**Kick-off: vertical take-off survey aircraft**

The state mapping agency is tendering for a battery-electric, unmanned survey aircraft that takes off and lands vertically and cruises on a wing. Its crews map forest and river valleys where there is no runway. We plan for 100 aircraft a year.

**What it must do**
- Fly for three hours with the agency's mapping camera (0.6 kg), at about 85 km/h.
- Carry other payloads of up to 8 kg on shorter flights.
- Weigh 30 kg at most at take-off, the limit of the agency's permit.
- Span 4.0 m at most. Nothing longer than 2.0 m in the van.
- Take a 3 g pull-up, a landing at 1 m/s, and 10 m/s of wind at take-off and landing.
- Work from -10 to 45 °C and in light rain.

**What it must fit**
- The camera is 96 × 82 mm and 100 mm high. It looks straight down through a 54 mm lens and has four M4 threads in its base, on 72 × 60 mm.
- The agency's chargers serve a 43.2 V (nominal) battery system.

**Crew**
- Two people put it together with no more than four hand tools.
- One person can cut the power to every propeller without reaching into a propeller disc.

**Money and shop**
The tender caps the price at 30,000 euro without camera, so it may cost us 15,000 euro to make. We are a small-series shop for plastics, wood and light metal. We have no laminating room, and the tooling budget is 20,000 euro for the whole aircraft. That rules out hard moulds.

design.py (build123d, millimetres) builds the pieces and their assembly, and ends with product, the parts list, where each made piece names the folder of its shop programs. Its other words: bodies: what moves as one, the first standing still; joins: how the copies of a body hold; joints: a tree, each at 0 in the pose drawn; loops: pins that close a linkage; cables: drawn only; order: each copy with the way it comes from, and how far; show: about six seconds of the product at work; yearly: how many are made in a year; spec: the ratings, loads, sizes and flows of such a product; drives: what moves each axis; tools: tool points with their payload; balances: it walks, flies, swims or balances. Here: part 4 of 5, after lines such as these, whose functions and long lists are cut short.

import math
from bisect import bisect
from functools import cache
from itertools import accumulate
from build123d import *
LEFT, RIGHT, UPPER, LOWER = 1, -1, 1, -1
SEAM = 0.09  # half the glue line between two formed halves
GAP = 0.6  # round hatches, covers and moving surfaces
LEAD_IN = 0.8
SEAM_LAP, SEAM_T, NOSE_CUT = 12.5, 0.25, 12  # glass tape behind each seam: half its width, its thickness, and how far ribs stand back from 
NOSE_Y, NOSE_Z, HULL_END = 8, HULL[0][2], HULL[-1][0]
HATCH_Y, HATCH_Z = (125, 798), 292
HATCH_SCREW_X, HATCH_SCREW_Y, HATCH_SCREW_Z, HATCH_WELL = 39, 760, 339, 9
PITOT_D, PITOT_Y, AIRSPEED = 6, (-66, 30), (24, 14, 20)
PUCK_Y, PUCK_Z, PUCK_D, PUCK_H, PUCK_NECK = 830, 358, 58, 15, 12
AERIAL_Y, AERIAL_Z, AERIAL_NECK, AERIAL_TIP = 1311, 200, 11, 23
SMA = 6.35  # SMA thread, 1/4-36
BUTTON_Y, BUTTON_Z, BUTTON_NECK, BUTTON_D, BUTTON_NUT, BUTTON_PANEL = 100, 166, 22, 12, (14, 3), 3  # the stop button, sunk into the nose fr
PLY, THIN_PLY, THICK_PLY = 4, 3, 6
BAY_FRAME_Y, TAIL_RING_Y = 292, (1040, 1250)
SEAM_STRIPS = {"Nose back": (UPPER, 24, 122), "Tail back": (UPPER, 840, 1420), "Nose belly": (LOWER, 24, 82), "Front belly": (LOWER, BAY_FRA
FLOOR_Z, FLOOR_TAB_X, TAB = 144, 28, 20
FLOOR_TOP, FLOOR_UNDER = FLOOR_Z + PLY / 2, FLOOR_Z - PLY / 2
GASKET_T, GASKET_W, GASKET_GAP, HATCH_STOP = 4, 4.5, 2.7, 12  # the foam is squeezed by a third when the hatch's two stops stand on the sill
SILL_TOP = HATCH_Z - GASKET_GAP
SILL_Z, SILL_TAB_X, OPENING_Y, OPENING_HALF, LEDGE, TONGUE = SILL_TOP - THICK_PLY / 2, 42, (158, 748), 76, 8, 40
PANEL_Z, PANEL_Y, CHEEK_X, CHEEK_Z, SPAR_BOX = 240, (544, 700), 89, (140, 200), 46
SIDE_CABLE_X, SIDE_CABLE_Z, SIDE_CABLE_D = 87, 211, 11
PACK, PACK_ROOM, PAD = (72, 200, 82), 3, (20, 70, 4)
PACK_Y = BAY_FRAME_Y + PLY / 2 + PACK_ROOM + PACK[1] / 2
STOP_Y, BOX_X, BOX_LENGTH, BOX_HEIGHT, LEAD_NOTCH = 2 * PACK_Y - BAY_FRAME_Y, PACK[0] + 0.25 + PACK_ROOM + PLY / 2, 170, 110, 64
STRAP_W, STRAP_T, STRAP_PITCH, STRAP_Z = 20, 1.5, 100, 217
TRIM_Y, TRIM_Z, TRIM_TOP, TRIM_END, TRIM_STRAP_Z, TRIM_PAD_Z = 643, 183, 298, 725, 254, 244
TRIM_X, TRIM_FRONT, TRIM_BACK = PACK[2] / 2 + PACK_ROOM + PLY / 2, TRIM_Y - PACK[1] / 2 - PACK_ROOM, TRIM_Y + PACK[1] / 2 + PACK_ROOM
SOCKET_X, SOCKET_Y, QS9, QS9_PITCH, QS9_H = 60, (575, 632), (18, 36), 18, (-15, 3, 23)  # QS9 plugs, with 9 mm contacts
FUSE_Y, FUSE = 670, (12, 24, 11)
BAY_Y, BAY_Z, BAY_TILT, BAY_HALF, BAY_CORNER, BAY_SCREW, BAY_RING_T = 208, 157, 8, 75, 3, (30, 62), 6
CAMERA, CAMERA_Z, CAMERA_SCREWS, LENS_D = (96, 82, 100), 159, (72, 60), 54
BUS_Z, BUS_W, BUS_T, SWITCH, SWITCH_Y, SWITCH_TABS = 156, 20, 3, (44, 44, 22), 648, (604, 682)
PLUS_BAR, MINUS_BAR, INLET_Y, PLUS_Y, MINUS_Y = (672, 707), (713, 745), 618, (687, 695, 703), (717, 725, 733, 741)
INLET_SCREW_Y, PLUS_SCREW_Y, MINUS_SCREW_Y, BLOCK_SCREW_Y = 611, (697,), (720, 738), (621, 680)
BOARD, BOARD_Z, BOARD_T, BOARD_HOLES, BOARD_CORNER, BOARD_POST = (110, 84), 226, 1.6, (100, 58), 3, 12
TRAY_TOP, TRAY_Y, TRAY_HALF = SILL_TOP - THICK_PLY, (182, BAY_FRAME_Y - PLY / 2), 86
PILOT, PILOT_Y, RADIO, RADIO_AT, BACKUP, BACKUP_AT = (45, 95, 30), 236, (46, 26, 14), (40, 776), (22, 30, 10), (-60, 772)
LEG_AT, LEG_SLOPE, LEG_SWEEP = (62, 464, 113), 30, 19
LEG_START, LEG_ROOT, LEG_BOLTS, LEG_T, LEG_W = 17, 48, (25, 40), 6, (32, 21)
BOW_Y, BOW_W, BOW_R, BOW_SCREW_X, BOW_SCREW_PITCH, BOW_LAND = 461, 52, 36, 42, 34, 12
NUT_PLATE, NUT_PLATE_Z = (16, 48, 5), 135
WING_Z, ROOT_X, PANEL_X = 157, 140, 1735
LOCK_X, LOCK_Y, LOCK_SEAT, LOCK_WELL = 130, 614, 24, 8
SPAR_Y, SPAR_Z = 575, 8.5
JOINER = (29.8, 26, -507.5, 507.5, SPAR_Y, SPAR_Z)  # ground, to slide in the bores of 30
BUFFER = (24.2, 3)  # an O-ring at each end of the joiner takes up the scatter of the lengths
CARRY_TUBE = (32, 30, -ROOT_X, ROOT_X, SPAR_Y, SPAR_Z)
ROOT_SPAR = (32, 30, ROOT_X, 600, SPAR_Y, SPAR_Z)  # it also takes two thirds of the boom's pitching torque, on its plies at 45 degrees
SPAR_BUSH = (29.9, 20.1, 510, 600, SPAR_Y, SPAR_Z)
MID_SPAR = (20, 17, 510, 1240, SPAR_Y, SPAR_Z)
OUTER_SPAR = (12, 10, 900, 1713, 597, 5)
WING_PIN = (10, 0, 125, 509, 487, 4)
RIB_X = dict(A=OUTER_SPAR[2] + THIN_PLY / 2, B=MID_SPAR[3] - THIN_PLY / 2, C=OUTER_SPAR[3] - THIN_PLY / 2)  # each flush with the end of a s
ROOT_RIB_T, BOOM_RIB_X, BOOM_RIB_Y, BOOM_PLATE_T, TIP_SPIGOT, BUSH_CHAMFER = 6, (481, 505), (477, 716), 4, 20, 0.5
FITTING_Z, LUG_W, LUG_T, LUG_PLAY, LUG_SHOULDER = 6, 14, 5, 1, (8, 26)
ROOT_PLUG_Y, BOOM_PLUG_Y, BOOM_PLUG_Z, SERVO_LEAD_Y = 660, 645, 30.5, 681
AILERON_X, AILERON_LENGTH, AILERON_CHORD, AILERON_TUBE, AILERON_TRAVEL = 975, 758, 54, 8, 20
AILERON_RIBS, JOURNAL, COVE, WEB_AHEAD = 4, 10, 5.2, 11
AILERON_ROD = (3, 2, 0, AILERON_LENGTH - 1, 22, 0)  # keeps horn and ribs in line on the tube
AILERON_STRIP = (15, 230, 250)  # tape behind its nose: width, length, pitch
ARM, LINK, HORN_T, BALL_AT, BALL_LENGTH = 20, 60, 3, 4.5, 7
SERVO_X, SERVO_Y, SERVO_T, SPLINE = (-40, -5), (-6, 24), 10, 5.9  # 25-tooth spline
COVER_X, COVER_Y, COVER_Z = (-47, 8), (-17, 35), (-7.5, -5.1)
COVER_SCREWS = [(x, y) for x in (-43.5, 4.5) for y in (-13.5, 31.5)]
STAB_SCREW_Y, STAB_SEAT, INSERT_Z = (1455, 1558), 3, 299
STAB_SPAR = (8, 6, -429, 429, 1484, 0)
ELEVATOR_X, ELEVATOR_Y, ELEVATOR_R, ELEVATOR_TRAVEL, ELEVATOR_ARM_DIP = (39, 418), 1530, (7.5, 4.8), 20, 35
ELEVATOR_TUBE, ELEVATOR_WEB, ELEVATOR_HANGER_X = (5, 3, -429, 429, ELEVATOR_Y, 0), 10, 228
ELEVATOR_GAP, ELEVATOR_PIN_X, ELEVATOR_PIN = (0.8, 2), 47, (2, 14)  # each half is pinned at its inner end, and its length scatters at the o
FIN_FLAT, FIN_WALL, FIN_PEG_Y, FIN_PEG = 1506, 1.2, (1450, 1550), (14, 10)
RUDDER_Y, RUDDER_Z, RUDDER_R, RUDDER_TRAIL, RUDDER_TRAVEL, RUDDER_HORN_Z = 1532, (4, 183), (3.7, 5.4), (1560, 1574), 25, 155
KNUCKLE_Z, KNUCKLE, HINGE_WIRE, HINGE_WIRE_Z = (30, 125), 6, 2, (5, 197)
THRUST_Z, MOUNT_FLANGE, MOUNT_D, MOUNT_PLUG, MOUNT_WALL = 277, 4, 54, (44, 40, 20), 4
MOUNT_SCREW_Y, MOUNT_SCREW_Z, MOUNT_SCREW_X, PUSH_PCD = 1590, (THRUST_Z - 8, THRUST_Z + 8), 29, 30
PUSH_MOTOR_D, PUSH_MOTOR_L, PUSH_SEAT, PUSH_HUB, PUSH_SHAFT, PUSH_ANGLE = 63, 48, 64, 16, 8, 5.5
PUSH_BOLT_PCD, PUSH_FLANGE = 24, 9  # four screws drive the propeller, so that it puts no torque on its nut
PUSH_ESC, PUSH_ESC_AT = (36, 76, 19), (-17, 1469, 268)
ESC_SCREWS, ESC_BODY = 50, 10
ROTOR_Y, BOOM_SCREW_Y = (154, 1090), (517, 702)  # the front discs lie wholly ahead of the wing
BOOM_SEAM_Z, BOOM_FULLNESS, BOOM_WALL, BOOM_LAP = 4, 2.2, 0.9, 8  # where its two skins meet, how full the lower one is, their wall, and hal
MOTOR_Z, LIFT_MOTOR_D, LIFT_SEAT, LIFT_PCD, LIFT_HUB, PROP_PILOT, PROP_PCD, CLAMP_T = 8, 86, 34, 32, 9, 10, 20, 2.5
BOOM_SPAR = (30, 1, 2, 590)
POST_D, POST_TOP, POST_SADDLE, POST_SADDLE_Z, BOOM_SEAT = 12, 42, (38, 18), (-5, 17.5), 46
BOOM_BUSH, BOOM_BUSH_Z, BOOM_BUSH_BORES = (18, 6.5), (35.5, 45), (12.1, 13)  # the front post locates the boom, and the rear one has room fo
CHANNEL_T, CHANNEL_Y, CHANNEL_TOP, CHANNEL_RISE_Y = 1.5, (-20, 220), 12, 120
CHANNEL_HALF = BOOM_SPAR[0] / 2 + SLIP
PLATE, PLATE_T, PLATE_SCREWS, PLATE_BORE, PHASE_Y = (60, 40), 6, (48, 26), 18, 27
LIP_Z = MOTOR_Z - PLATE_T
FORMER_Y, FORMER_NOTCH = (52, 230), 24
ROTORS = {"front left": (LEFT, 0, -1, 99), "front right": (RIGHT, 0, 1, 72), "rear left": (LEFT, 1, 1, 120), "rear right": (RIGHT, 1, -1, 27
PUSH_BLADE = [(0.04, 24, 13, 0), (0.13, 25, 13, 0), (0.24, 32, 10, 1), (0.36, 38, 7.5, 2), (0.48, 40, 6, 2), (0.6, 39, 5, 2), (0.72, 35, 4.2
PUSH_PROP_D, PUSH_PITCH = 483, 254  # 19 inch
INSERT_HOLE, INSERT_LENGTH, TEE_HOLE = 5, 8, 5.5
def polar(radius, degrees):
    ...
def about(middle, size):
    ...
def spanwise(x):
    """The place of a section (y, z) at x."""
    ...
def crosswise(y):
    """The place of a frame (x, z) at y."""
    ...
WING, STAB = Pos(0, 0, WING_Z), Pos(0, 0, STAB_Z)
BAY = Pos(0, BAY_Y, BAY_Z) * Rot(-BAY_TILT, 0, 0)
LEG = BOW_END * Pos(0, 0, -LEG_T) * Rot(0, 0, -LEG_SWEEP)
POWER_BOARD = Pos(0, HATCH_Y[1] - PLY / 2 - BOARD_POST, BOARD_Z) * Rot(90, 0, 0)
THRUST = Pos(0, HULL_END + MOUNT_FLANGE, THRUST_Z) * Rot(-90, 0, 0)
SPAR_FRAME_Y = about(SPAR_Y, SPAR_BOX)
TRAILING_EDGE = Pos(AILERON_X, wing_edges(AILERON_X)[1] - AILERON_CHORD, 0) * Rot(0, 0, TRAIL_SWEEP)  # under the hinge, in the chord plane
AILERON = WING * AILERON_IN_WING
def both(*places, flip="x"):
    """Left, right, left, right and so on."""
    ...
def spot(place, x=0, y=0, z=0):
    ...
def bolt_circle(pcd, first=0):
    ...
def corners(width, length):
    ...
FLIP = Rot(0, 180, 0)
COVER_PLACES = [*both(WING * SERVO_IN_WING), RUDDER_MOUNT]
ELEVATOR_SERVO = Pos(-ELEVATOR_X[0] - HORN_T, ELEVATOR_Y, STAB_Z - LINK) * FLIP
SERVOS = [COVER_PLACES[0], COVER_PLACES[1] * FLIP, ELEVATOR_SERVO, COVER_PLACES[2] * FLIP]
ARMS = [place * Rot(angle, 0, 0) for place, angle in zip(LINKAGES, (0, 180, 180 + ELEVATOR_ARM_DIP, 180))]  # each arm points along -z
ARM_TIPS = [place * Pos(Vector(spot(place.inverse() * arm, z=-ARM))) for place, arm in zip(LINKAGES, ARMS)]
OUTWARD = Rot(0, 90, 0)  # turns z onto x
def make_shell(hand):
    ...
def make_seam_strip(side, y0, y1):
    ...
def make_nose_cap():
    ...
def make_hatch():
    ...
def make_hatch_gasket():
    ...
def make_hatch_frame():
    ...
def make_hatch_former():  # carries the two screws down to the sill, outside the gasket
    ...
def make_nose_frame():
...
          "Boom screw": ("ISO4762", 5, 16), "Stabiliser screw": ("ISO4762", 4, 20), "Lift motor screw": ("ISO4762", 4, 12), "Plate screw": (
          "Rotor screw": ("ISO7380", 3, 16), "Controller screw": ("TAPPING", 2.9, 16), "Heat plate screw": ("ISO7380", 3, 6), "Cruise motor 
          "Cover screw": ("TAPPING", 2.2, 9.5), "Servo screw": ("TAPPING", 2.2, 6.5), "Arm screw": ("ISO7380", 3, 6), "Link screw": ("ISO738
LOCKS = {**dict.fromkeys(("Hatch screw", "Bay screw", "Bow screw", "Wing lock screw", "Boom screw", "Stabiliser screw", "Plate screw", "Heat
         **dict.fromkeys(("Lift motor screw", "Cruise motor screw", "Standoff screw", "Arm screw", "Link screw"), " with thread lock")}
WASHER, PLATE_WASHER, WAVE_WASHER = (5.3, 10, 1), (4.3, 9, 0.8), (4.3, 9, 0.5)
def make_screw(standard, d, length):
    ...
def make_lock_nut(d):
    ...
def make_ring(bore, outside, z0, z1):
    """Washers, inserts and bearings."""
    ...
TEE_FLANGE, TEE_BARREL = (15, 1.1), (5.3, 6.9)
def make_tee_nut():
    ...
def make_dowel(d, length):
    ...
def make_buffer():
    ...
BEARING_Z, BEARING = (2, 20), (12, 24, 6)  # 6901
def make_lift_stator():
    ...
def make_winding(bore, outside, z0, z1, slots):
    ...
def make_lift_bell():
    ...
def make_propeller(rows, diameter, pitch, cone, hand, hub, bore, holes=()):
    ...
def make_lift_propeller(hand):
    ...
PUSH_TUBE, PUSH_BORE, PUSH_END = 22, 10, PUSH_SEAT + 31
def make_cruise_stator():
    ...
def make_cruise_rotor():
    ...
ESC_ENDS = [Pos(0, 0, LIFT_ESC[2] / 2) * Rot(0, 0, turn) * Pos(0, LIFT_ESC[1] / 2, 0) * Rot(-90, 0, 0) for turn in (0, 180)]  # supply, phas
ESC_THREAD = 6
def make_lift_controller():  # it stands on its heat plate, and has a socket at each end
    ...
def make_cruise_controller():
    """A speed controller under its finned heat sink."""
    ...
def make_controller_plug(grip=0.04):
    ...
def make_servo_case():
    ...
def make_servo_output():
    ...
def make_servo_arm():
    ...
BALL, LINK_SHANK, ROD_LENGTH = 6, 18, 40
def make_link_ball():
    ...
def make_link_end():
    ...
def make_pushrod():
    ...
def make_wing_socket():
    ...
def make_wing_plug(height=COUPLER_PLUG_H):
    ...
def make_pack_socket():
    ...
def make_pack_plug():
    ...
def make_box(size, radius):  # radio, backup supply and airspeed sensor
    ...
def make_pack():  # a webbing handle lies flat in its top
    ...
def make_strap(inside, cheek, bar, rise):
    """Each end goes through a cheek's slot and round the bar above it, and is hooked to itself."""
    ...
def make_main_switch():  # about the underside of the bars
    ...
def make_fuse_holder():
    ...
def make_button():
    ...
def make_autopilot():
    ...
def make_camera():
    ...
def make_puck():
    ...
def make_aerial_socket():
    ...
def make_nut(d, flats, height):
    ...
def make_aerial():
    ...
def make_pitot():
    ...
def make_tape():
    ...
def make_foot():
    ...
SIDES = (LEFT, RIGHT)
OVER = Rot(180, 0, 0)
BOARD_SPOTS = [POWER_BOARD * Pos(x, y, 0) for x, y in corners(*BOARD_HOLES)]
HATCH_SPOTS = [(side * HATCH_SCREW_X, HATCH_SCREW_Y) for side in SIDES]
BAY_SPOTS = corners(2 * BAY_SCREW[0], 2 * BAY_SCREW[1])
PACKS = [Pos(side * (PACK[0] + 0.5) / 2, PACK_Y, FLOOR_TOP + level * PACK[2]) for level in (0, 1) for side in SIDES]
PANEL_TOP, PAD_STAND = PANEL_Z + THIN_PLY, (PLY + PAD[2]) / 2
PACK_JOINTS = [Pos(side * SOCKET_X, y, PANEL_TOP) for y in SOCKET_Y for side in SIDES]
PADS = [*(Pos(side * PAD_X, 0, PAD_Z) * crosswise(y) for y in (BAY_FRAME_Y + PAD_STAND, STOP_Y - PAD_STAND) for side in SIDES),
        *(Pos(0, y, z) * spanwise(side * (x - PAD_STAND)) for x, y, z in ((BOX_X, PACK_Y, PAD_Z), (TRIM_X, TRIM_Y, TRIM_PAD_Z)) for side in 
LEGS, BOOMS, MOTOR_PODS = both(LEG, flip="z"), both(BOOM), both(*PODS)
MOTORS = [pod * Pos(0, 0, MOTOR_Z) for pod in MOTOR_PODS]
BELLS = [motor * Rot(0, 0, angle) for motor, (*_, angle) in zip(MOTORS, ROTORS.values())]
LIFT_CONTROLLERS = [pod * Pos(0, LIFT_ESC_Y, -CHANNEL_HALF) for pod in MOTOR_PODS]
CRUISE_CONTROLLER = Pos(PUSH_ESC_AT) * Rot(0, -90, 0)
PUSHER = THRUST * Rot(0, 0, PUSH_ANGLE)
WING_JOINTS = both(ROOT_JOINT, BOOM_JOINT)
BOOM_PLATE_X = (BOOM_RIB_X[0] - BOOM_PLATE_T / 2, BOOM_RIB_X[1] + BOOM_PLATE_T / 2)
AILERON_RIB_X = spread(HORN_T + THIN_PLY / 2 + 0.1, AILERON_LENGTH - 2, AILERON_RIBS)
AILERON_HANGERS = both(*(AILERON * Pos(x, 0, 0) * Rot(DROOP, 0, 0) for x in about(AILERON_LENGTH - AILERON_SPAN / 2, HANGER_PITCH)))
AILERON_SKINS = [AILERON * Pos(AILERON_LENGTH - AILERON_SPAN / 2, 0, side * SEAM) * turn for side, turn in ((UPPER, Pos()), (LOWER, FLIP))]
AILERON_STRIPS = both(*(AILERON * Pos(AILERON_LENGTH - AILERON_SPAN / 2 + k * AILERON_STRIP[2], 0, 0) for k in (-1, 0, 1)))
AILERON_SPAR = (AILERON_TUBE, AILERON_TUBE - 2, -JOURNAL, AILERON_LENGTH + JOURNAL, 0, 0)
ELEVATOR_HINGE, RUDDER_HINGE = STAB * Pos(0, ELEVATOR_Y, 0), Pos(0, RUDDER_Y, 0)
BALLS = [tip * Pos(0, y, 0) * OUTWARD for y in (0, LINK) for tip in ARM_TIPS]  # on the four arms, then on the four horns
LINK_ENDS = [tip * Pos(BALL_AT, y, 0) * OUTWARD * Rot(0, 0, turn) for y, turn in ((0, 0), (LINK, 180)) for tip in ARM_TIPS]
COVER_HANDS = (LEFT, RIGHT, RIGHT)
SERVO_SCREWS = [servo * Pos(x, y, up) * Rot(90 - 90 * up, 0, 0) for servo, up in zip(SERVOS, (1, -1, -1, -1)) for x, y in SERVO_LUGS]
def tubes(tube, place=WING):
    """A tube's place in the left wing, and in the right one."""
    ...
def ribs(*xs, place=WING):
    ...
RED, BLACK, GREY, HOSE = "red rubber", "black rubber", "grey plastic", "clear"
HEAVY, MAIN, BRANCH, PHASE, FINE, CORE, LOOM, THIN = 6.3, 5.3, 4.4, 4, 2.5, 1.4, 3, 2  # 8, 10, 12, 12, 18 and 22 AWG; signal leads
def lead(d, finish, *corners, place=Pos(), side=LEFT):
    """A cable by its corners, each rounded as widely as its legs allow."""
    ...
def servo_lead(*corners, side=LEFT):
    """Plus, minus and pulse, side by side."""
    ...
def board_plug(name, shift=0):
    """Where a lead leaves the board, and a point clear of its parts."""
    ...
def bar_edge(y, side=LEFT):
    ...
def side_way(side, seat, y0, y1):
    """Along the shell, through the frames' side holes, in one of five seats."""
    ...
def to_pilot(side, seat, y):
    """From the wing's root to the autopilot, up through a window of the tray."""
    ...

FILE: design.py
def tail_leads():
    x, (front, rear), z = PUSH_ESC_AT[0] - ESC_BODY / 2, about(PUSH_ESC_AT[1], PUSH_ESC[1]), PUSH_ESC_AT[2]
    first, second = TAIL_RING_Y
    leads = [lead(HEAVY, RED, bar_edge(PLUS_Y[2], RIGHT), (-42, PLUS_Y[2], 170), (-40, 760, 175), (-28, 800, 175), (-20, first, 244), (-18, second, 251), (x, 1390, z - 8), (x, front, z - 8)),
             lead(HEAVY, BLACK, bar_edge(MINUS_Y[3], RIGHT), (-35, MINUS_Y[3], 158), (-18, 800, 168), (-11, first, 240), (-12, second, 259), (x, 1390, z + 8), (x, front, z + 8))]
    for k, angle in enumerate((300, 180, 60)):
        dx, dz = polar(3.5, angle)
        leads.append(lead(MAIN, BLACK, (x, rear, z + 7 * k - 7), (x, rear + 15, z + 7 * k - 7), (dx, 1568, THRUST_Z + dz), (dx, HULL_END + MOUNT_FLANGE, THRUST_Z + dz)))
    servo, fin = spot(ELEVATOR_SERVO, SERVO_X[0], 9), spot(SERVOS[3], -14, SERVO_Y[0])
    ends = [[(-6, 1370, z), (x, 1405, z), (x, front, z)], [(4, 1410, 264), (16, 1450, 262), (18, servo[1], servo[2] + 4), servo], [(4, 1410, 254), (0, FIN_PEG_Y[0], 254), (0, FIN_PEG_Y[0], fin[2]), fin]]
    for k, end in enumerate(ends):
        plug, clear = board_plug("tail", 5 * k - 5)
        over = clear[0] + 17
        route = [plug, (clear[0], clear[1] + 4 * k, clear[2]), (over + 2 * k, clear[1] + 4 * k, 274), (over + 2 * k, 815, 274), (4 * k - 4, first, 256), (4 * k - 4, second, 266), *end]
        leads += servo_lead(*route) if k else [lead(LOOM, GREY, *route)]
    return leads

def avionics_leads():
    top, lens, behind, sensor = TRAY_TOP + 9, BAY_Y + CAMERA[1] / 2, BAY_FRAME_Y - 20, HATCH_Y[0] + PLY / 2
    radio, backup, switch = FLOOR_TOP + RADIO[2], FLOOR_TOP + BACKUP[2], FLOOR_TOP + 3 + SWITCH[2]
    fuse = [(SOCKET_X - 3, FUSE_Y - 7, z) for z in (PANEL_TOP - FUSE[2], 204)]
    plus, minus = board_plug("supply", -2.5), board_plug("supply", 2.5)
    return [lead(FINE, RED, *fuse, (54, 700, 204), (53, 748, 242), *plus[::-1]),
            lead(FINE, BLACK, bar_edge(MINUS_Y[3]), (30, MINUS_Y[3], 158), (minus[0][0], 769, 170), (minus[0][0], 769, minus[0][2]), minus[0]),
            lead(FINE, RED, *fuse, (54, 762, 204), (54, 762, backup), side=RIGHT),
            lead(FINE, BLACK, (-6, MINUS_Y[3] + 2, BUS_Z + BUS_T), (-6, MINUS_Y[3] + 2, 167), (-64, 744, 166), (-64, 762, 166), (-64, 762, backup)),
            lead(LOOM, GREY, *board_plug("pulses"), (30, 758, 216), (70, 745, 216), *to_pilot(LEFT, 1, PILOT_Y + 24)),
            lead(LOOM, RED, *board_plug("pilot"), (50, 760, 196), (66, 740, 211), *to_pilot(LEFT, 2, PILOT_Y + 32)),
            lead(THIN, GREY, (60, RADIO_AT[1], radio), (60, RADIO_AT[1], 186), (76, 740, 208), *to_pilot(LEFT, 0, PILOT_Y + 16)),
            lead(THIN, GREY, (SWITCH[0] / 2, SWITCH_Y + 6, switch - 4), (50, SWITCH_Y + 6, switch - 2), (80, SWITCH_Y + 14, 180), (86, SWITCH_Y + 14, 208), *to_pilot(LEFT, 4, PILOT_Y + 8)),
            lead(THIN, RED, (SWITCH[0] / 2, SWITCH_Y, switch - 4), (50, SWITCH_Y, switch - 2), (80, SWITCH_Y + 4, 180), (83, SWITCH_Y + 4, 209), *side_way(LEFT, 3, 636, behind), (66, 158, 205),
                 (20, 135, 202), (0, BUTTON_Y, 202), (0, BUTTON_Y, BUTTON_Z + 22)),
            lead(THIN, GREY, (SWITCH[0] / 2, SWITCH_Y + 12, switch - 4), (36, SWITCH_Y + 12, switch - 2), (36, 760, 174), *board_plug("sensor")[::-1]),
            lead(LOOM, RED, *board_plug("radio"), (-5, RADIO_AT[1] - 6, radio - 7), (RADIO_AT[0] - RADIO[0] / 2, RADIO_AT[1] - 6, radio - 7)),
            lead(LOOM, BLACK, *board_plug("camera"), (-50, 756, 211), (-68, 735, 209), *side_way(RIGHT, 3, 640, behind), (-30, behind, SIDE_CABLE_Z), (-30, lens, SIDE_CABLE_Z)),
            lead(THIN, RED, (BACKUP_AT[0], BACKUP_AT[1] + 6, backup), (BACKUP_AT[0], BACKUP_AT[1] + 6, 190), (-74, 740, 208), *to_pilot(RIGHT, 0, PILOT_Y + 16)),
            lead(LOOM, BLACK, (0, PUCK_Y, PUCK_Z), (0, PUCK_Y, 274), (0, 758, 274), (-56, 752, 256), (-72, 730, 220), *to_pilot(RIGHT, 1, PILOT_Y + 24)),
            lead(THIN, GREY, (-18, lens, 230), (-18, PILOT_Y + 32, 230), (-40, PILOT_Y + 32, 262), (-40, PILOT_Y + 32, top), (-PILOT[0] / 2, PILOT_Y + 32, top)),
            lead(LOOM, GREY, (0, sensor + AIRSPEED[2], NOSE_Z), (0, 160, NOSE_Z), (0, 168, top), (0, PILOT_Y - PILOT[1] / 2, top)),
            lead(FINE, BLACK, (0, AERIAL_Y, AERIAL_Z + 17), (0, AERIAL_Y, 242), (12, TAIL_RING_Y[1], 246), (8, TAIL_RING_Y[0], 240), (24, 810, 172), (24, 780, 172), (24, 780, radio)),
            *(lead(THIN, HOSE, (x, PITOT_Y[1], NOSE_Z), (x, 50, NOSE_Z), (4 * x, 100, 212), (4 * x, sensor + 11, 212), (4 * x, sensor + 11, NOSE_Z - AIRSPEED[1] / 2)) for x in (-1.3, 1.3))]


if __name__ == "__main__":
    screws = {name: make_screw(*size) for name, size in SCREWS.items()}
    tee_nut, insert, standoff, pad, fuse_holder = make_tee_nut(), make_ring(4, INSERT_HOLE, -INSERT_LENGTH, 0), make_nut(3, 5.5, BOARD_POST), make_pack_pad(), make_fuse_holder()
    pack, pack_socket, pack_plug, trim_cheek, plug_panel = make_pack(), make_pack_socket(), make_pack_plug(), make_trim_cheek(), make_plug_panel()
    strap = make_strap(PACK[0] + 0.25, BOX_X + PLY / 2, FLOOR_TOP + BOX_HEIGHT - STRAP_Z, FLOOR_TOP + 2 * PACK[2] - STRAP_Z)
    trim_strap = make_strap(TRIM_X - PLY / 2 - STRAP_T, TRIM_X + PLY / 2, TRIM_TOP - TRIM_STRAP_Z, TRIM_TOP - TRIM_STRAP_Z)
    cheek, pack_cheek, leg, nut_plate, foot, leg_nut = make_spar_cheek(), make_pack_cheek(), make_leg(), make_nut_plate(), make_foot(), make_lock_nut(5)
    root_spar, mid_spar, outer_spar, aileron_tube, aileron_rod = map(make_tube, (ROOT_SPAR, MID_SPAR, OUTER_SPAR, AILERON_SPAR, AILERON_ROD))
    spar_bush, root_rib, lock_lug, rear_web, pivot_block = make_spar_bush(), make_root_rib(), make_lock_lug(), make_rear_web(), make_pivot_block()
    wing_rib, wing_pin, boom_plate, aileron_strip = {key: make_wing_rib(x) for key, x in RIB_X.items()}, make_tube(WING_PIN, LEAD_IN), make_boom_plate(), make_aileron_strip()
    front_bush, rear_bush = map(make_boom_bush, BOOM_BUSH_BORES)
    aileron_skin, aileron_rib, aileron_horn, wing_socket, wing_plug = make_aileron_skin(), make_aileron_rib(), make_aileron_horn(), make_wing_socket(), make_wing_plug()
    wave_washer, cheek_brace, rod_nut = make_ring(*WAVE_WASHER[:2], 0, WAVE_WASHER[2]), make_cheek_brace(), make_nut(3, 5.5, 2.4)
    aileron_hanger, elevator_hanger, buffer = make_hanger(*AILERON_HANGER), make_hanger(*ELEVATOR_HANGER), make_buffer()
    boom_spar, boom_post, washer, plate, clamp = make_boom_spar(), make_boom_post(), make_ring(*WASHER[:2], 0, WASHER[2]), make_motor_plate(), make_rotor_clamp()
    boom_skin, motor_arm, pod_former, boom_former = {side: make_boom_skin(side) for side in (UPPER, LOWER)}, make_motor_arm(), make_pod_former(), make_boom_former()
    stator, winding, bearing, bell, drum = make_lift_stator(), make_winding(28, 79, 7, 21, 36), make_ring(*BEARING[:2], 0, BEARING[2]), make_lift_bell(), make_ring(80, LIFT_MOTOR_D, 4, 22)
    propeller, lift_controller = {hand: make_lift_propeller(hand) for hand in SIDES}, make_lift_controller()
    plate_washer, boom_plug, elevator_pin, controller_plug = make_ring(*PLATE_WASHER[:2], 0, PLATE_WASHER[2]), make_wing_plug(BOOM_PLUG_Z - CHANNEL_HALF), make_dowel(*ELEVATOR_PIN), make_controller_plug()
    stab_web, stab_end_rib, stab_strip, stab_core = make_stab_web(), make_stab_end_rib(), make_stab_strip(), make_stab_core()
    servo_case, servo_output, servo_arm, link_ball, link_end, pushrod = make_servo_case(), make_servo_output(), make_servo_arm(), make_link_ball(), make_link_end(), make_pushrod()

    assembly = Compound(children=[
        Pos() * make_shell(LEFT),  # Left shell-1
        Pos() * make_shell(RIGHT),  # Right shell-1
        Pos() * make_seam_strip(*SEAM_STRIPS["Nose back"]),  # Nose back strip-1
        Pos() * make_seam_strip(*SEAM_STRIPS["Tail back"]),  # Tail back strip-1
        Pos() * make_seam_strip(*SEAM_STRIPS["Nose belly"]),  # Nose belly strip-1
        Pos() * make_seam_strip(*SEAM_STRIPS["Front belly"]),  # Front belly strip-1
        Pos() * make_seam_strip(*SEAM_STRIPS["Middle belly"]),  # Middle belly strip-1
        Pos() * make_seam_strip(*SEAM_STRIPS["Tail belly"]),  # Tail belly strip-1
        Pos(0, 0, NOSE_Z) * make_nose_cap(),  # Nose cap-1
        crosswise(HATCH_Y[0]) * make_nose_frame(),  # Nose frame-1
        crosswise(BAY_FRAME_Y) * make_bay_frame(),  # Bay frame-1
        crosswise(SPAR_FRAME_Y[0]) * make_spar_frame(SPAR_FRAME_Y[0]),  # Front spar frame-1
        crosswise(SPAR_FRAME_Y[1]) * make_spar_frame(SPAR_FRAME_Y[1]),  # Rear spar frame-1
        *[Pos(0, SPAR_Y, 0) * spanwise(side * CHEEK_X) * cheek for side in SIDES],  # Spar cheek
        crosswise(HATCH_Y[1]) * make_rear_frame(),  # Rear frame-1
        crosswise(TAIL_RING_Y[0]) * make_tail_ring(TAIL_RING_Y[0]),  # Front tail ring-1
        crosswise(TAIL_RING_Y[1]) * make_tail_ring(TAIL_RING_Y[1]),  # Rear tail ring-1
        Pos(0, 0, FLOOR_Z) * make_battery_floor(),  # Battery floor-1
        Pos(0, 0, FLOOR_TOP) * crosswise(STOP_Y) * make_pack_stop(),  # Pack stop-1
        *[Pos(0, PACK_Y, FLOOR_TOP) * spanwise(side * BOX_X) * pack_cheek for side in SIDES],  # Pack cheek
        *[place * cheek_brace for place in both(crosswise(PACK_Y), flip="z")],  # Cheek brace
        *[spanwise(side * TRIM_X) * trim_cheek for side in SIDES],  # Trim cheek
        crosswise(TRIM_FRONT - PLY / 2) * make_trim_stop(),  # Trim stop-1
        Pos(0, 0, TRIM_Z + PLY / 2) * make_trim_floor(),  # Trim floor-1
        Pos() * make_trim_post(),  # Trim post-1
        *[Pos(x, y, TRIM_Z + PLY) * screws["Floor screw"] for x, y in TRIM_SCREWS],  # Floor screw
        *[place * pad for place in PADS],  # Pack pad
        Pos(0, 0, FLOOR_Z) * make_avionics_deck(),  # Avionics deck-1
        Pos(0, 0, SILL_Z) * make_sill(),  # Sill-1
        *[place * plug_panel for place in both(Pos(0, 0, PANEL_Z + THIN_PLY / 2), flip="z")],  # Plug panel
        tubes(CARRY_TUBE)[0] * make_tube(CARRY_TUBE),  # Carry tube-1
        Pos() * make_root_block(LEFT),  # Left root block-1
        Pos() * make_root_block(RIGHT),  # Right root block-1
        *[Pos(side * LOCK_X, LOCK_Y, WING_Z + LOCK_SEAT) * insert for side in SIDES],  # Lock insert
        Pos() * make_hatch(),  # Hatch-1
        Pos(0, 0, HATCH_Z + THIN_PLY / 2) * make_hatch_frame(),  # Hatch frame-1
        Pos() * make_hatch_former(),  # Hatch former-1
        Pos(0, 0, HATCH_Z - GASKET_T / 2) * make_hatch_gasket(),  # Hatch gasket-1
        *[Pos(x, y, HATCH_SCREW_Z) * screws["Hatch screw"] for x, y in HATCH_SPOTS],  # Hatch screw
        *[Pos(x, y, SILL_TOP - THICK_PLY) * OVER * tee_nut for x, y in HATCH_SPOTS],  # Tee nut
        Pos() * make_tape(),  # Seam tape-1
        BAY * make_bay_ring(),  # Bay ring-1
        *[BAY * Pos(x, y, INSERT_LENGTH) * insert for x, y in BAY_SPOTS],  # Bay insert
        Pos() * make_bay_cover(),  # Bay cover-1
        *[BAY * Pos(x, y, BAY_SEAT) * OVER * screws["Bay screw"] for x, y in BAY_SPOTS],  # Bay screw
        Pos(0, BAY_Y, CAMERA_Z - GASKET_T / 2) * make_lens_gasket(),  # Lens gasket-1
        Pos(0, BAY_Y, CAMERA_Z) * make_camera(),  # Camera-1
        *[Pos(x, BAY_Y + y, CAMERA_SEAT) * OVER * wave_washer for x, y in corners(*CAMERA_SCREWS)],  # Camera washer
        *[Pos(x, BAY_Y + y, CAMERA_SEAT - WAVE_WASHER[2]) * OVER * screws["Camera screw"] for x, y in corners(*CAMERA_SCREWS)],  # Camera screw
        Pos() * make_leg_beam(),  # Leg beam-1
        *[Pos(side * BOW_SCREW_X, BOW_Y, NUT_PLATE_Z + NUT_PLATE[2] / 2) * nut_plate for side in SIDES],  # Nut plate
        Pos() * make_leg_saddle(),  # Leg saddle-1
        Pos() * make_leg_bow(),  # Leg bow-1
        *[Pos(x, y, LEG_AT[2] - LEG_T / 2) * OVER * screws["Bow screw"] for x, y in LEG_SPOTS],  # Bow screw
        *[place * leg for place in LEGS],  # Leg
        *[place * foot for place in LEGS],  # Foot
        *[place * screws["Leg bolt"] for place in both(*(LEG * Pos(s, 0, 1.5 * LEG_T) for s in LEG_BOLTS))],  # Leg bolt
        *[place * leg_nut for place in both(*(LEG * Pos(s, 0, -LEG_T / 2) * OVER for s in LEG_BOLTS))],  # Leg nut
        *[place * pack for place in PACKS],  # Battery pack
        *[Pos(0, y, STRAP_Z) * strap for y in about(PACK_Y, STRAP_PITCH)],  # Strap
        *[Pos(0, y, TRIM_STRAP_Z) * trim_strap for y in about(TRIM_Y, STRAP_PITCH)],  # Trim strap
        *[place * pack_socket for place in PACK_JOINTS],  # Pack socket
        *[place * pack_plug for place in PACK_JOINTS],  # Pack plug
        *[Pos(side * SOCKET_X, FUSE_Y, PANEL_TOP) * fuse_holder for side in SIDES],  # Fuse holder
        Pos() * make_bus_block(),  # Bus block-1
        *[Pos(0, y, FLOOR_UNDER) * OVER * screws["Block screw"] for y in BLOCK_SCREW_Y],  # Block screw
        Pos(0, 0, BUS_Z + BUS_T / 2) * make_bus_bar(PLUS_BAR, PLUS_SCREW_Y),  # Plus bar-1
        Pos(0, 0, BUS_Z + BUS_T / 2) * make_bus_bar(MINUS_BAR, MINUS_SCREW_Y),  # Minus bar-1
        Pos(0, SWITCH_Y, BUS_Z) * make_main_switch(),  # Main switch-1
        *[Pos(0, y, BUS_Z + BUS_T) * screws["Bus screw"] for y in (INLET_SCREW_Y, *PLUS_SCREW_Y, *MINUS_SCREW_Y)],  # Bus screw
        *[place * OVER * standoff for place in BOARD_SPOTS],  # Standoff
        *[place * Pos(0, 0, z) * turn * screws["Standoff screw"] for z, turn in ((-BOARD_POST - PLY, OVER), (BOARD_T, Pos())) for place in BOARD_SPOTS],  # Standoff screw
        POWER_BOARD * make_power_board(),  # Power board-1
        Pos(0, 0, TRAY_TOP - THIN_PLY / 2) * make_tray(),  # Avionics tray-1
        Pos(0, PILOT_Y, TRAY_TOP) * make_autopilot(),  # Autopilot-1
        Pos(*RADIO_AT, FLOOR_TOP) * make_box(RADIO, 2),  # Data radio-1
        Pos(*BACKUP_AT, FLOOR_TOP) * make_box(BACKUP, 2),  # Backup supply-1
        Pos(0, HATCH_Y[0] + PLY / 2, NOSE_Z) * Rot(-90, 0, 0) * make_box(AIRSPEED, 2),  # Airspeed sensor-1
        Pos() * make_button_base(),  # Button base-1
        Pos(0, BUTTON_Y, BUTTON_Z) * make_button(),  # Stop button-1
        Pos(0, BUTTON_Y, BUTTON_Z + BUTTON_PANEL) * make_nut(BUTTON_D, *BUTTON_NUT),  # Button nut-1
        Pos(0, PITOT_Y[0], NOSE_Z) * Rot(-90, 0, 0) * make_pitot(),  # Pitot tube-1
        Pos() * make_puck_base(),  # Puck base-1
        Pos(0, PUCK_Y, PUCK_Z) * make_puck(),  # Satellite receiver-1
        Pos() * make_aerial_base(),  # Aerial base-1
        Pos(0, AERIAL_Y, AERIAL_Z) * make_aerial_socket(),  # Aerial socket-1
        Pos(0, AERIAL_Y, AERIAL_Z) * OVER * make_nut(SMA, 8, 2),  # Aerial nut-1
        Pos(0, AERIAL_Y, AERIAL_Z) * make_aerial(),  # Aerial-1

        tubes(JOINER)[0] * make_tube(JOINER, LEAD_IN),  # Wing joiner-1
        *[place * Pos((JOINER[3] + SPAR_BUSH[2]) / 2, 0, 0) * OUTWARD * buffer for place in tubes(JOINER)],  # Joiner buffer
        WING * Pos(0, 0, SEAM) * make_wing_skin(UPPER, LEFT),  # Left upper skin-1
        WING * Pos(0, 0, SEAM) * make_wing_skin(UPPER, RIGHT),  # Right upper skin-1
        WING * Pos(0, 0, -SEAM) * make_wing_skin(LOWER, LEFT),  # Left lower skin-1
        WING * Pos(0, 0, -SEAM) * make_wing_skin(LOWER, RIGHT),  # Right lower skin-1
        WING * make_wing_strip(LEFT),  # Left wing strip-1
        WING * make_wing_strip(RIGHT),  # Right wing strip-1
        WING * make_wing_core(LEFT),  # Left wing core-1
        WING * make_wing_core(RIGHT),  # Right wing core-1
        WING * make_wing_tip(LEFT),  # Left wing tip-1
        WING * make_wing_tip(RIGHT),  # Right wing tip-1
        *[place * root_spar for place in tubes(ROOT_SPAR)],  # Root spar
        *[place * spar_bush for place in tubes(SPAR_BUSH)],  # Spar bush
        *[place * mid_spar for place in tubes(MID_SPAR)],  # Middle spar
        *[place * outer_spar for place in tubes(OUTER_SPAR)],  # Outer spar
        *[place * wing_pin for place in tubes(WING_PIN)],  # Incidence pin
        *[place * root_rib for place in ribs(ROOT_X + ROOT_RIB_T / 2)],  # Root rib
        *[place * wing_rib["A"] for place in ribs(RIB_X["A"])],  # Wing rib A
        *[place * wing_rib["B"] for place in ribs(RIB_X["B"])],  # Wing rib B
        *[place * wing_rib["C"] for place in ribs(RIB_X["C"])],  # Wing rib C
        WING * make_boom_rib(LEFT),  # Left boom rib-1
        WING * make_boom_rib(RIGHT),  # Right boom rib-1
        *[place * boom_plate for place in ribs(*BOOM_PLATE_X)],  # Boom plate
        *[place * Pos(0, BOOM_SCREW_Y[0], 0) * front_bush for place in BOOMS],  # Front boom bush
        *[place * Pos(0, BOOM_SCREW_Y[1], 0) * rear_bush for place in BOOMS],  # Rear boom bush
        *[place * rear_web for place in both(WING * TRAILING_EDGE * crosswise(-WEB_AHEAD), flip="z")],  # Rear web
        *[place * lock_lug for place in both(WING * Pos(0, LOCK_Y, FITTING_Z), flip="z")],  # Lock lug
        *[Pos(side * LOCK_X, LOCK_Y, WING_Z + LOCK_SEAT) * screws["Wing lock screw"] for side in SIDES],  # Wing lock screw
        *[place * wing_socket for place in WING_JOINTS],  # Wing socket
        *[place * wing_plug for place in WING_JOINTS[:2]],  # Wing plug
        *[place * boom_plug for place in WING_JOINTS[2:]],  # Boom plug
        *[place * pivot_block for place in ribs(-(PIVOT_LENGTH + GAP) / 2, place=AILERON)],  # Pivot block
        *[place * aileron_skin for place in both(*AILERON_SKINS)],  # Aileron skin
        *[place * aileron_tube for place in both(AILERON, flip="z")],  # Aileron tube
        *[place * aileron_rod for place in both(AILERON * Pos(0, AILERON_ROD[4], 0), flip="z")],  # Aileron rod
        *[place * aileron_strip for place in AILERON_STRIPS],  # Aileron strip
        *[place * aileron_rib for place in ribs(*AILERON_RIB_X, place=AILERON)],  # Aileron rib
        *[place * aileron_horn for place in ribs(HORN_T / 2, place=AILERON)],  # Aileron horn
        *[place * aileron_hanger for place in AILERON_HANGERS],  # Aileron hanger
        COVER_PLACES[0] * make_servo_frame(LEFT),  # Left servo frame-1
        COVER_PLACES[1] * make_servo_frame(RIGHT),  # Right servo frame-1
        COVER_PLACES[0] * make_servo_cover(LEFT),  # Left servo cover-1
        *[place * make_servo_cover(RIGHT) for place in COVER_PLACES[1:]],  # Right servo cover
        *[place * Pos(hand * x, y, COVER_Z[0]) * OVER * screws["Cover screw"] for place, hand in zip(COVER_PLACES, COVER_HANDS) for x, y in COVER_SCREWS],  # Cover screw
        *[place * servo_case for place in SERVOS],  # Servo case
        *[place * servo_output for place in ARMS],  # Servo output
        *[place * screws["Servo screw"] for place in SERVO_SCREWS],  # Servo screw
        *[place * servo_arm for place in ARMS],  # Servo arm
        *[place * OUTWARD * screws["Arm screw"] for place in ARMS],  # Arm screw
        *[place * link_ball for place in BALLS],  # Link ball
        *[place * Pos(0, 0, BALL_LENGTH) * screws["Link screw"] for place in BALLS],  # Link screw
        *[place * link_end for place in LINK_ENDS],  # Link end
        *[tip * Pos(BALL_AT, (LINK - ROD_LENGTH) / 2, 0) * Rot(90, 0, 0) * pushrod for tip in ARM_TIPS],  # Pushrod
        *[end * Pos(0, LINK_SHANK, 0) * Rot(-90, 0, 0) * rod_nut for end in LINK_ENDS],  # Pushrod nut

        *[place * boom_skin[UPPER] for place in BOOMS],  # Upper boom skin
        *[place * boom_skin[LOWER] for place in BOOMS],  # Lower boom skin
        *[place * make_boom_strip(LEFT) for place in BOOMS],  # Left boom strip
        *[place * make_boom_strip(RIGHT) for place in BOOMS],  # Right boom strip
        *[place * Pos(0, sum(ROTOR_Y) / 2, 0) * boom_spar for place in BOOMS],  # Boom spar
        *[place * Pos(0, y, 0) * boom_post for y in BOOM_SCREW_Y for place in BOOMS],  # Boom post
        *[place * Pos(0, y, BOOM_SEAT - WASHER[2]) * washer for y in BOOM_SCREW_Y for place in BOOMS],  # Boom washer
        *[place * Pos(0, y, BOOM_SEAT) * screws["Boom screw"] for y in BOOM_SCREW_Y for place in BOOMS],  # Boom screw
        *[place * motor_arm for place in MOTOR_PODS],  # Motor arm
        *[place * crosswise(FORMER_Y[0]) * pod_former for place in MOTOR_PODS],  # Pod former
        *[place * crosswise(FORMER_Y[1]) * boom_former for place in MOTOR_PODS],  # Boom former
        *[place * Pos(0, 0, -PLATE_T / 2) * plate for place in MOTORS],  # Motor plate
        *[place * Pos(x, y, LIP_Z - CHANNEL_T) * OVER * plate_washer for place in MOTOR_PODS for x, y in corners(*PLATE_SCREWS)],  # Plate washer
        *[place * Pos(x, y, LIP_Z - CHANNEL_T - PLATE_WASHER[2]) * OVER * screws["Plate screw"] for place in MOTOR_PODS for x, y in corners(*PLATE_SCREWS)],  # Plate screw
        *[place * Pos(x, y, -PLATE_T) * OVER * screws["Lift motor screw"] for place in MOTORS for x, y in bolt_circle(LIFT_PCD, 45)],  # Lift motor screw
        *[place * stator for place in MOTORS],  # Lift stator
        *[place * winding for place in MOTORS],  # Lift winding
        *[place * Pos(0, 0, z) * bearing for z in BEARING_Z for place in MOTORS],  # Lift bearing
        *[place * bell for place in BELLS],  # Lift bell
        *[place * drum for place in BELLS],  # Lift magnet drum
        *[place * Pos(0, 0, LIFT_SEAT + LIFT_HUB / 2) * propeller[-1] for place in BELLS[::3]],  # Clockwise propeller
        *[place * Pos(0, 0, LIFT_SEAT + LIFT_HUB / 2) * propeller[1] for place in BELLS[1:3]],  # Anticlockwise propeller
        *[place * Pos(0, 0, LIFT_SEAT + LIFT_HUB + CLAMP_T / 2) * clamp for place in BELLS],  # Rotor clamp
        *[place * Pos(x, y, LIFT_SEAT + LIFT_HUB + CLAMP_T) * screws["Rotor screw"] for place in BELLS for x, y in bolt_circle(PROP_PCD, 45)],  # Rotor screw
        *[place * lift_controller for place in LIFT_CONTROLLERS],  # Lift controller
        *[place * end * controller_plug for place in LIFT_CONTROLLERS for end in ESC_ENDS],  # Controller plug
        *[place * Pos(0, y, -CHANNEL_T) * OVER * screws["Heat plate screw"] for place in LIFT_CONTROLLERS for y in about(0, ESC_SCREWS)],  # Heat plate screw

        Pos() * make_tail_block(),  # Tail block-1
        *[Pos(0, y, INSERT_Z) * insert for y in STAB_SCREW_Y],  # Tail insert
        Pos() * make_fin(),  # Fin-1
        RUDDER_HINGE * make_rudder(),  # Rudder-1
        RUDDER_HINGE * Pos(0, 0, RUDDER_HORN_Z - HORN_T / 2) * Rot(180, 0, -90) * make_rudder_horn(),  # Rudder horn-1
        RUDDER_HINGE * Pos(0, 0, HINGE_WIRE_Z[0]) * make_hinge_wire(),  # Hinge wire-1
        STAB * Pos(0, 0, SEAM) * make_stab_skin(UPPER),  # Upper stabiliser skin-1
        STAB * Pos(0, 0, -SEAM) * FLIP * make_stab_skin(LOWER),  # Lower stabiliser skin-1
        STAB * make_stab_block(),  # Stabiliser block-1
        tubes(STAB_SPAR, STAB)[0] * make_tube(STAB_SPAR),  # Stabiliser spar-1
        *[STAB * turn * stab_strip for turn in (Pos(), FLIP)],  # Stabiliser strip

        *[STAB * turn * stab_core for turn in (Pos(), FLIP)],  # Stabiliser core
        *[place * stab_web for place in both(STAB * crosswise(STAB_WEB_Y), flip="z")],  # Stabiliser web
        *[STAB * turn * stab_end_rib for turn in (Pos(), FLIP)],  # Stabiliser end rib
        STAB * make_stab_tip(LEFT),  # Left stabiliser tip-1
        STAB * make_stab_tip(RIGHT),  # Right stabiliser tip-1
        *[STAB * Pos(0, y, STAB_SEAT) * screws["Stabiliser screw"] for y in STAB_SCREW_Y],  # Stabiliser screw
        ELEVATOR_HINGE * make_elevator(LEFT),  # Left elevator-1
        ELEVATOR_HINGE * make_elevator(RIGHT),  # Right elevator-1
        ELEVATOR_HINGE * make_elevator_tube(),  # Elevator tube-1
        *[ELEVATOR_HINGE * Pos(side * ELEVATOR_PIN_X, 0, -ELEVATOR_PIN[1] / 2) * elevator_pin for side in SIDES],  # Elevator pin
        *[ELEVATOR_HINGE * Pos(side * ELEVATOR_HANGER_X, 0, 0) * elevator_hanger for side in SIDES],  # Elevator hanger
        ELEVATOR_HINGE * spanwise(-ELEVATOR_X[0] - HORN_T / 2) * make_elevator_horn(),  # Elevator horn-1
        THRUST * make_motor_mount(),  # Motor mount-1
        *[Pos(side * MOUNT_SCREW_X, MOUNT_SCREW_Y, z) * Rot(0, 90 * side, 0) * screws["Mount screw"] for side in SIDES for z in MOUNT_SCREW_Z],  # Mount screw
        *[THRUST * Pos(x, y, -MOUNT_FLANGE) * OVER * screws["Cruise motor screw"] for x, y in bolt_circle(PUSH_PCD, 45)],  # Cruise motor screw
        THRUST * make_cruise_stator(),  # Cruise stator-1
        THRUST * make_winding(PUSH_TUBE, PUSH_MOTOR_D - 9, 11, PUSH_MOTOR_L - 6, 12),  # Cruise winding-1
        PUSHER * make_cruise_rotor(),  # Cruise rotor-1
        PUSHER * Pos(0, 0, PUSH_SEAT + PUSH_HUB / 2) * OVER * make_propeller(PUSH_BLADE, PUSH_PROP_D, PUSH_PITCH, 0, 1, (36, PUSH_HUB), PUSH_SHAFT, bolt_circle(PUSH_BOLT_PCD, 45)),  # Pusher propeller-1
        PUSHER * Pos(0, 0, PUSH_SEAT + PUSH_HUB + CLAMP_T / 2) * make_propeller_washer(),  # Propeller washer-1
        PUSHER * Pos(0, 0, PUSH_SEAT + PUSH_HUB + CLAMP_T) * make_lock_nut(PUSH_SHAFT),  # Propeller nut-1
        *[PUSHER * Pos(x, y, PUSH_SEAT + PUSH_HUB + CLAMP_T) * screws["Pusher screw"] for x, y in bolt_circle(PUSH_BOLT_PCD, 45)],  # Pusher screw
        CRUISE_CONTROLLER * make_cruise_controller(),  # Cruise controller-1
        *[CRUISE_CONTROLLER * Pos(0, y, ESC_BODY) * screws["Controller screw"] for y in about(0, ESC_SCREWS)],  # Controller screw
    ])


# ---------------------------------------------------------------- The product

def of(name, *numbers):
    return [f"{name}-{n}" for n in numbers or (1,)]


def run(name, count, lot=1):
    """The copies of one lot, where each lot has count of them."""
    return of(name, *range((lot - 1) * count + 1, lot * count + 1))


def way(place, x=0, y=0, z=0):
    return [round(b - a, 5) for a, b in zip(spot(place), spot(place, x, y, z))]


def put(copies, source=None, travel=30):
    return {"put": copies, **({"from": list(source), "travel": travel} if source else {})}


def group(name, *steps):
    return {"group": name, "steps": list(steps)}


def joined(how, copies, *others):
    return [[copy, other, how] for copy in copies for names in others for other in names]


def thread(d, pitch, start, end, male=False):
    return {"male": male, "d": d, "pitch": pitch, "from": list(start), "to": list(end)}


def tapped(d, pitch, spots, z0, z1):
    return [thread(d, pitch, (x, y, z0), (x, y, z1)) for x, y in spots]


def made(material, finish, *names):
    return {name: {"folder": name.lower().replace(" ", "_"), "material": material, "finish": finish} for name in names}


def pair(*names):
    return [f"{hand} {name}" for name in names for hand in ("Left", "Right")]


def bought(name, finish, material, grams, threads=None):
    return {"bought": name, "finish": finish, "material": material, "grams": grams, **({"threads": threads} if threads else {})}


def carbon(tube, kind="roll-wrapped carbon tube"):
    outside, bore, x0, x1, *_ = tube
    sizes = " x ".join(f"{size:g}" for size in (outside, bore, x1 - x0) if size)
    return bought(f"{kind} {sizes}", "black plastic", "carbon fibre", round(1.55e-3 * math.pi / 4 * (outside ** 2 - bore ** 2) * (x1 - x0)))


def glass_tape(use, length, width=2 * SEAM_LAP):
    return {**bought(f"glass tape {width:g} x {length:.0f}, laid in epoxy, for the {use}", "#d8dccb plastic", "glass fibre", round(1.6e-3 * width * SEAM_T * length, 1)), "flexible": True}


def poured(use, litres):
    return bought(f"two-part polyurethane resin that rises to a rigid core of 32 g a litre, for the {use}", "#e6dcae plastic", "polyurethane resin", round(32 * litres))


UP, DOWN, AFT, AHEAD, PORT, STARBOARD = (0, 0, 1), (0, 0, -1), (0, 1, 0), (0, -1, 0), (1, 0, 0), (-1, 0, 0)
WHITE, ALUMINIUM = "white paint", "aluminium 6061-T6"
LIFT_MOTOR, CRUISE_MOTOR = "brushless outrunner motor 8017, 170 rpm/V, 50 V 80 A", "brushless outrunner motor 6348, 200 rpm/V, 50 V 100 A"
SERVO, BALL_LINK = "digital wing servo 30 x 10 x 35, steel gears, 7.4 V 2 A, 1.1 N m", "ball link M3, nylon end with brass ball"
WING_CONNECTOR = "blind-mate wing connector, four floating 6 mm contacts of 100 A and seven signal contacts"

PIECES = {
    **made("ABS", WHITE, *pair("shell", "upper skin", "lower skin"), "Hatch", "Aileron skin", "Upper stabiliser skin", "Lower stabiliser skin", "Upper boom skin", "Lower boom skin"),
    **made("plywood", "plywood", "Nose frame", "Bay frame", "Front spar frame", "Rear spar frame", "Spar cheek", "Rear frame", "Front tail ring", "Rear tail ring", "Battery floor", "Pack stop", "Avionics deck",
           "Sill", "Plug panel", "Hatch frame", "Avionics tray", *(f"Wing rib {key}" for key in RIB_X), "Rear web", "Aileron rib", "Stabiliser web", "Pack cheek", "Cheek brace",
           "Trim cheek", "Trim stop", "Trim floor", "Pod former", "Boom former"),
    **made("PA12", WHITE, *pair("wing tip", "servo cover", "stabiliser tip", "elevator"), "Nose cap", "Bay cover", "Tail block", "Fin", "Rudder", "Leg saddle"),
    **made("PA12", "white plastic", *pair("root block", "boom rib", "servo frame"), "Hatch former", "Leg beam", "Bus block", "Aerial base", "Pivot block", "Stabiliser block", "Stabiliser end rib",
           "Aileron hanger", "Elevator hanger", "Trim post", "Button base", "Bay ring"),
    **made("PA12", "black paint", "Puck base"),
    **made("aluminium 7075-T6", "black paint", "Leg"),
    **made("aluminium 7075-T6", "aluminium", "Leg bow", "Nut plate", "Root rib", "Boom plate"),
    **made(ALUMINIUM, "aluminium", "Lock lug", "Motor plate", "Rotor clamp", "Propeller washer", "Elevator tube", "Boom post", "Motor mount",
           "Front boom bush", "Rear boom bush"),
    **made(ALUMINIUM, "black paint", "Aileron horn", "Elevator horn", "Rudder horn"),
    **made("aluminium 5052-H32", "aluminium", "Motor arm"),
    **made("phenolic laminate", "brown plastic", "Spar bush"),
    **made("foam", "black rubber", "Hatch gasket", "Lens gasket", "Pack pad"),
    **made("copper", "tin", "Plus bar", "Minus bar"),
    **made("stainless steel 304", "stainless steel", "Hinge wire"),
    **made("FR4", "green plastic", "Power board"),
    **{name: {"bought": f"{standard} {'M' * (standard != 'TAPPING')}{d}x{length}{LOCKS.get(name, '')}"} for name, (standard, d, length) in SCREWS.items()},
    **{name: {"bought": "INSERT M4x8"} for name in ("Bay insert", "Lock insert", "Tail insert")},
    "Elevator pin": {"bought": "ISO2338 {}x{}".format(*ELEVATOR_PIN)}, "Plate washer": {"bought": "ISO7089 M4"},
    "Leg nut": {"bought": "ISO7040 M5"}, "Propeller nut": {"bought": "ISO7040 M8"}, "Boom washer": {"bought": "ISO7089 M5"}, "Camera washer": {"bought": "DIN137 M4"},
    "Pushrod nut": {"bought": "ISO4032 M3"}, "Joiner buffer": {"bought": "ORING {}x{}".format(*BUFFER)}, "Pushrod": {"bought": f"ROD M3x{ROD_LENGTH}"},
    "Wing joiner": carbon(JOINER, "carbon tube, centreless-ground to 0.05,"), "Carry tube": carbon(CARRY_TUBE), "Middle spar": carbon(MID_SPAR), "Outer spar": carbon(OUTER_SPAR),
    "Incidence pin": carbon(WING_PIN, "pultruded carbon rod"), "Stabiliser spar": carbon(STAB_SPAR), "Aileron rod": carbon(AILERON_ROD, "pultruded carbon tube"),
    "Root spar": carbon(ROOT_SPAR), "Aileron tube": carbon(AILERON_SPAR),
    "Boom spar": bought("square carbon tube {0} x {0} x {1}, {3} long".format(*BOOM_SPAR), "black plastic", "carbon fibre", round(1.55e-3 * 4 * (BOOM_SPAR[0] - BOOM_SPAR[1]) * BOOM_SPAR[1] * BOOM_SPAR[3])),
    **{name: glass_tape(f"{name.lower()[:-11]} seam of a boom", BOOM_STRIP_Y[1] - BOOM_STRIP_Y[0], 2 * BOOM_LAP) for name in pair("boom strip")},
    **{f"{name} strip": glass_tape(name.lower(), y1 - y0) for name, (_, y0, y1) in SEAM_STRIPS.items()},
    **{name: glass_tape(name.lower()[:-6], CORE_X[1] - CORE_X[0]) for name in pair("wing strip")}, **{name: poured(name.lower()[:-5], 7.3) for name in pair("wing core")},
    "Aileron strip": glass_tape("aileron", AILERON_STRIP[1], AILERON_STRIP[0]), "Stabiliser strip": glass_tape("stabiliser", STAB_CORE_X[1] - STAB_CORE_X[0]), "Stabiliser core": poured("stabiliser", 0.4),
    "Tee nut": bought("tee nut M4 x 8, steel", "zinc steel", "steel", 2, tapped(4, 0.7, [(0, 0)], -TEE_BARREL[1], TEE_FLANGE[1])),
    "Standoff": bought(f"aluminium spacing pillar M3, {BOARD_POST} long, tapped through", "aluminium", "aluminium", 0.6, tapped(3, 0.5, [(0, 0)], 0, BOARD_POST)),
    "Foot": bought("rubber end cap for flat bar 21 x 6", "black rubber", "rubber", 5),
    "Seam tape": {**bought("cloth tape, 38 wide", "#9aa6bd plastic", "fabric", 1), "flexible": True},
    "Strap": bought("battery strap 20 x 550, webbing with buckle and hook-and-loop ends", "black plastic", "fabric", 16),
    "Trim strap": bought("battery strap 20 x 500, webbing with buckle and hook-and-loop ends", "black plastic", "fabric", 15),
    "Battery pack": bought("lithium-ion pack 6S 21.6 V 30 Ah, 150 A, 300 A for 10 s, with fuse, protection, thermistor and handle", "#35588f plastic", "PVC", 2600),
    "Pack socket": bought("QS9 panel socket, 160 A, 300 A peak", "black plastic", "PA6", 25), "Pack plug": bought("QS9-S anti-spark plug, 160 A, 300 A peak", "black plastic", "PA6", 25),
    "Wing socket": bought(WING_CONNECTOR + ", socket", "black plastic", "PA6", 14), "Wing plug": bought(WING_CONNECTOR + ", plug", "black plastic", "PA6", 12),
    "Boom plug": bought(WING_CONNECTOR + ", right-angle plug", "black plastic", "PA6", 17),
    "Main switch": bought("solid-state main switch 60 V, 250 A, 500 A for 10 s, with precharge, 500 A current sensor and stop input, which is fed with 3.3 V through 10 kohm and opens the switch below 1 V", "black paint", "copper", 95),
    "Stop button": bought("latching push button 12 mm, IP67, 50 V 1 A, with a resistor of 22 kohm across its contacts", "red plastic", "PA6", 6, [thread(BUTTON_D, 0.75, (0, 0, 0), (0, 0, 12), True)]),
    "Button nut": bought("panel nut M12 x 0.75", "brass", "brass", 1.5, tapped(BUTTON_D, 0.75, [(0, 0)], 0, BUTTON_NUT[1])),
    "Fuse holder": bought("panel holder with blade fuse, 58 V 7.5 A", "black plastic", "PA6", 6),
    "Backup supply": bought("step-down module, 9 to 75 V in, 5 V 3 A out", "blue plastic", "ABS", 10),
    "Autopilot": bought("autopilot on its carrier, two supply inputs of 5 V 2 A, 14 pulse outputs, one analogue input of 3.3 V", "#e07a20 plastic", "ABS", 75),
    "Data radio": bought("data radio 900 MHz, 30 km, 12 V 0.5 A", "dark grey paint", "aluminium", 45),
    "Satellite receiver": bought("GNSS receiver and compass with safety switch, 5 V", "#77787d plastic", "ABS", 50),
    "Airspeed sensor": bought("differential pressure airspeed sensor, 5 V", "black plastic", "ABS", 8),
    "Pitot tube": bought("pitot-static tube 6 x 96", "aluminium", "aluminium", 6),
    "Camera": bought("mapping camera 61 MP with 35 mm lens, 12 V 1.5 A", "black paint", "aluminium", 600, tapped(4, 0.7, corners(*CAMERA_SCREWS), 0, 8)),
    "Aerial socket": bought("SMA bulkhead socket", "brass", "brass", 4, [thread(SMA, 0.706, (0, 0, 6), (0, 0, -9), True)]),
    "Aerial nut": bought("SMA nut 1/4-36", "brass", "brass", 0.5, tapped(SMA, 0.706, [(0, 0)], 0, 2)),
    "Aerial": bought("whip aerial 900 MHz, SMA", "black plastic", "TPE", 18, tapped(SMA, 0.706, [(0, 0)], -3, -9)),
    "Lift stator": bought(LIFT_MOTOR, "black paint", "aluminium", 60, tapped(4, 0.7, bolt_circle(LIFT_PCD, 45), 0, 7)),
    "Lift winding": bought(LIFT_MOTOR, "copper", "copper", 240), "Lift bearing": bought(LIFT_MOTOR, "steel", "steel", 11),
    "Lift bell": bought(LIFT_MOTOR, "aluminium", "aluminium", 80, tapped(3, 0.5, bolt_circle(PROP_PCD, 45), LIFT_SEAT, LIFT_SEAT - 6)),
    "Lift magnet drum": bought(LIFT_MOTOR, "black paint", "steel", 105),
    "Clockwise propeller": bought("carbon propeller 24 x 7.8 inch, clockwise", "#3c4658 plastic", "carbon fibre", 80),
    "Anticlockwise propeller": bought("carbon propeller 24 x 7.8 inch, anticlockwise", "#3c4658 plastic", "carbon fibre", 80),
    "Lift controller": bought("brushless speed controller 12S, 50 V 80 A, sealed to IP67, with heat plate and two sealed sockets", "black paint", "aluminium", 75, tapped(3, 0.5, [(0, y) for y in about(0, ESC_SCREWS)], 0, ESC_THREAD)),
    "Controller plug": bought("keyed plug, sealed to IP67, with three 4 mm contacts, 60 A, 90 A for 1 min, and two signal contacts", "yellow plastic", "PA6", 5),
    "Cruise stator": bought(CRUISE_MOTOR, "black paint", "aluminium", 90, tapped(4, 0.7, bolt_circle(PUSH_PCD, 45), 0, 9)),
    "Cruise winding": bought(CRUISE_MOTOR, "copper", "copper", 250),
    "Cruise rotor": bought(CRUISE_MOTOR, "#30343f paint", "steel", 220, [thread(PUSH_SHAFT, 1.25, (0, 0, PUSH_SEAT + PUSH_HUB - 2), (0, 0, PUSH_END), True),
                                                                         *tapped(3, 0.5, bolt_circle(PUSH_BOLT_PCD, 45), PUSH_SEAT, PUSH_SEAT - PUSH_FLANGE + 1)]),
    "Pusher propeller": bought("wooden pusher propeller 19 x 10 inch, drilled for four bolts", "beech", "beech", 62),
    "Cruise controller": bought("brushless speed controller 12S, 50 V 115 A, with heat sink", "black paint", "aluminium", 110),
    "Servo case": bought(SERVO, "dark grey paint", "aluminium", 25), "Servo output": bought(SERVO, "steel", "steel", 1.4, [thread(3, 0.5, (-1, 0, 0), (-7, 0, 0))]),
    "Servo arm": bought("servo arm 20, 25 teeth, aluminium", "black paint", "aluminium", 2, [thread(3, 0.5, (0, 0, -ARM), (-HORN_T, 0, -ARM))]),
    "Link ball": bought(BALL_LINK, "brass", "brass", 1), "Link end": bought(BALL_LINK, "black plastic", "PA6", 0.5, [thread(3, 0.5, (0, LINK_SHANK, 0), (0, 9, 0))]),
}

SURFACES = ["left aileron", "right aileron", "elevator", "rudder"]
TRAVELS = [AILERON_TRAVEL, AILERON_TRAVEL, ELEVATOR_TRAVEL, RUDDER_TRAVEL]
PROPELLERS = ["Clockwise propeller-1", "Anticlockwise propeller-1", "Anticlockwise propeller-2", "Clockwise propeller-2"]
COVERS = ["Left servo cover-1", "Right servo cover-1", None, "Right servo cover-2"]
HANDS = {1: "Left", 2: "Right"}
BODIES = {"airframe": of("Left shell")}
JOINTS, LOOPS, DRIVES, JOINS, ORDER = [], [], [], [], []


def hinge(name, on, place, axis, travel=None):
    JOINTS.append({"name": name, "type": "hinge", "on": on, "moves": name, "at": list(spot(place)), "axis": way(place, *axis), **({"range": [-travel, travel]} if travel else {})})


for n, name in enumerate(ROTORS, 1):
    rotor = f"{name} rotor"
    BODIES[rotor] = [*of("Lift bell", n), *of("Lift magnet drum", n), PROPELLERS[n - 1], *of("Rotor clamp", n), *run("Rotor screw", 4, n)]
    hinge(rotor, "airframe", MOTORS[n - 1] * Pos(0, 0, BEARING_Z[1]), UP)
    DRIVES.append({"joint": rotor, "by": [f"Lift stator-{n}", f"Lift bell-{n}"], "rated": 2.8, "peak": 4.5, "speed": 37800})
BODIES["pusher"] = [*of("Cruise rotor"), *of("Pusher propeller"), *of("Propeller washer"), *of("Propeller nut"), *run("Pusher screw", 4)]
hinge("pusher", "airframe", THRUST * Pos(0, 0, PUSH_MOTOR_L / 2), UP)
DRIVES.append({"joint": "pusher", "by": ["Cruise stator-1", "Cruise rotor-1"], "rated": 2.5, "peak": 4.5, "speed": 45000})

for n in HANDS:
    BODIES[SURFACES[n - 1]] = [*of("Aileron tube", n), *of("Aileron skin", n, n + 2), *of("Aileron rib", *range(n, 2 * AILERON_RIBS + 1, 2)), *of("Aileron horn", n),
                               *of("Aileron rod", n), *of("Aileron strip", n, n + 2, n + 4)]
BODIES["elevator"] = [*of("Elevator tube"), *run("Elevator pin", 2), *of("Left elevator"), *of("Right elevator"), *of("Elevator horn")]
BODIES["rudder"] = [*of("Rudder"), *of("Rudder horn")]
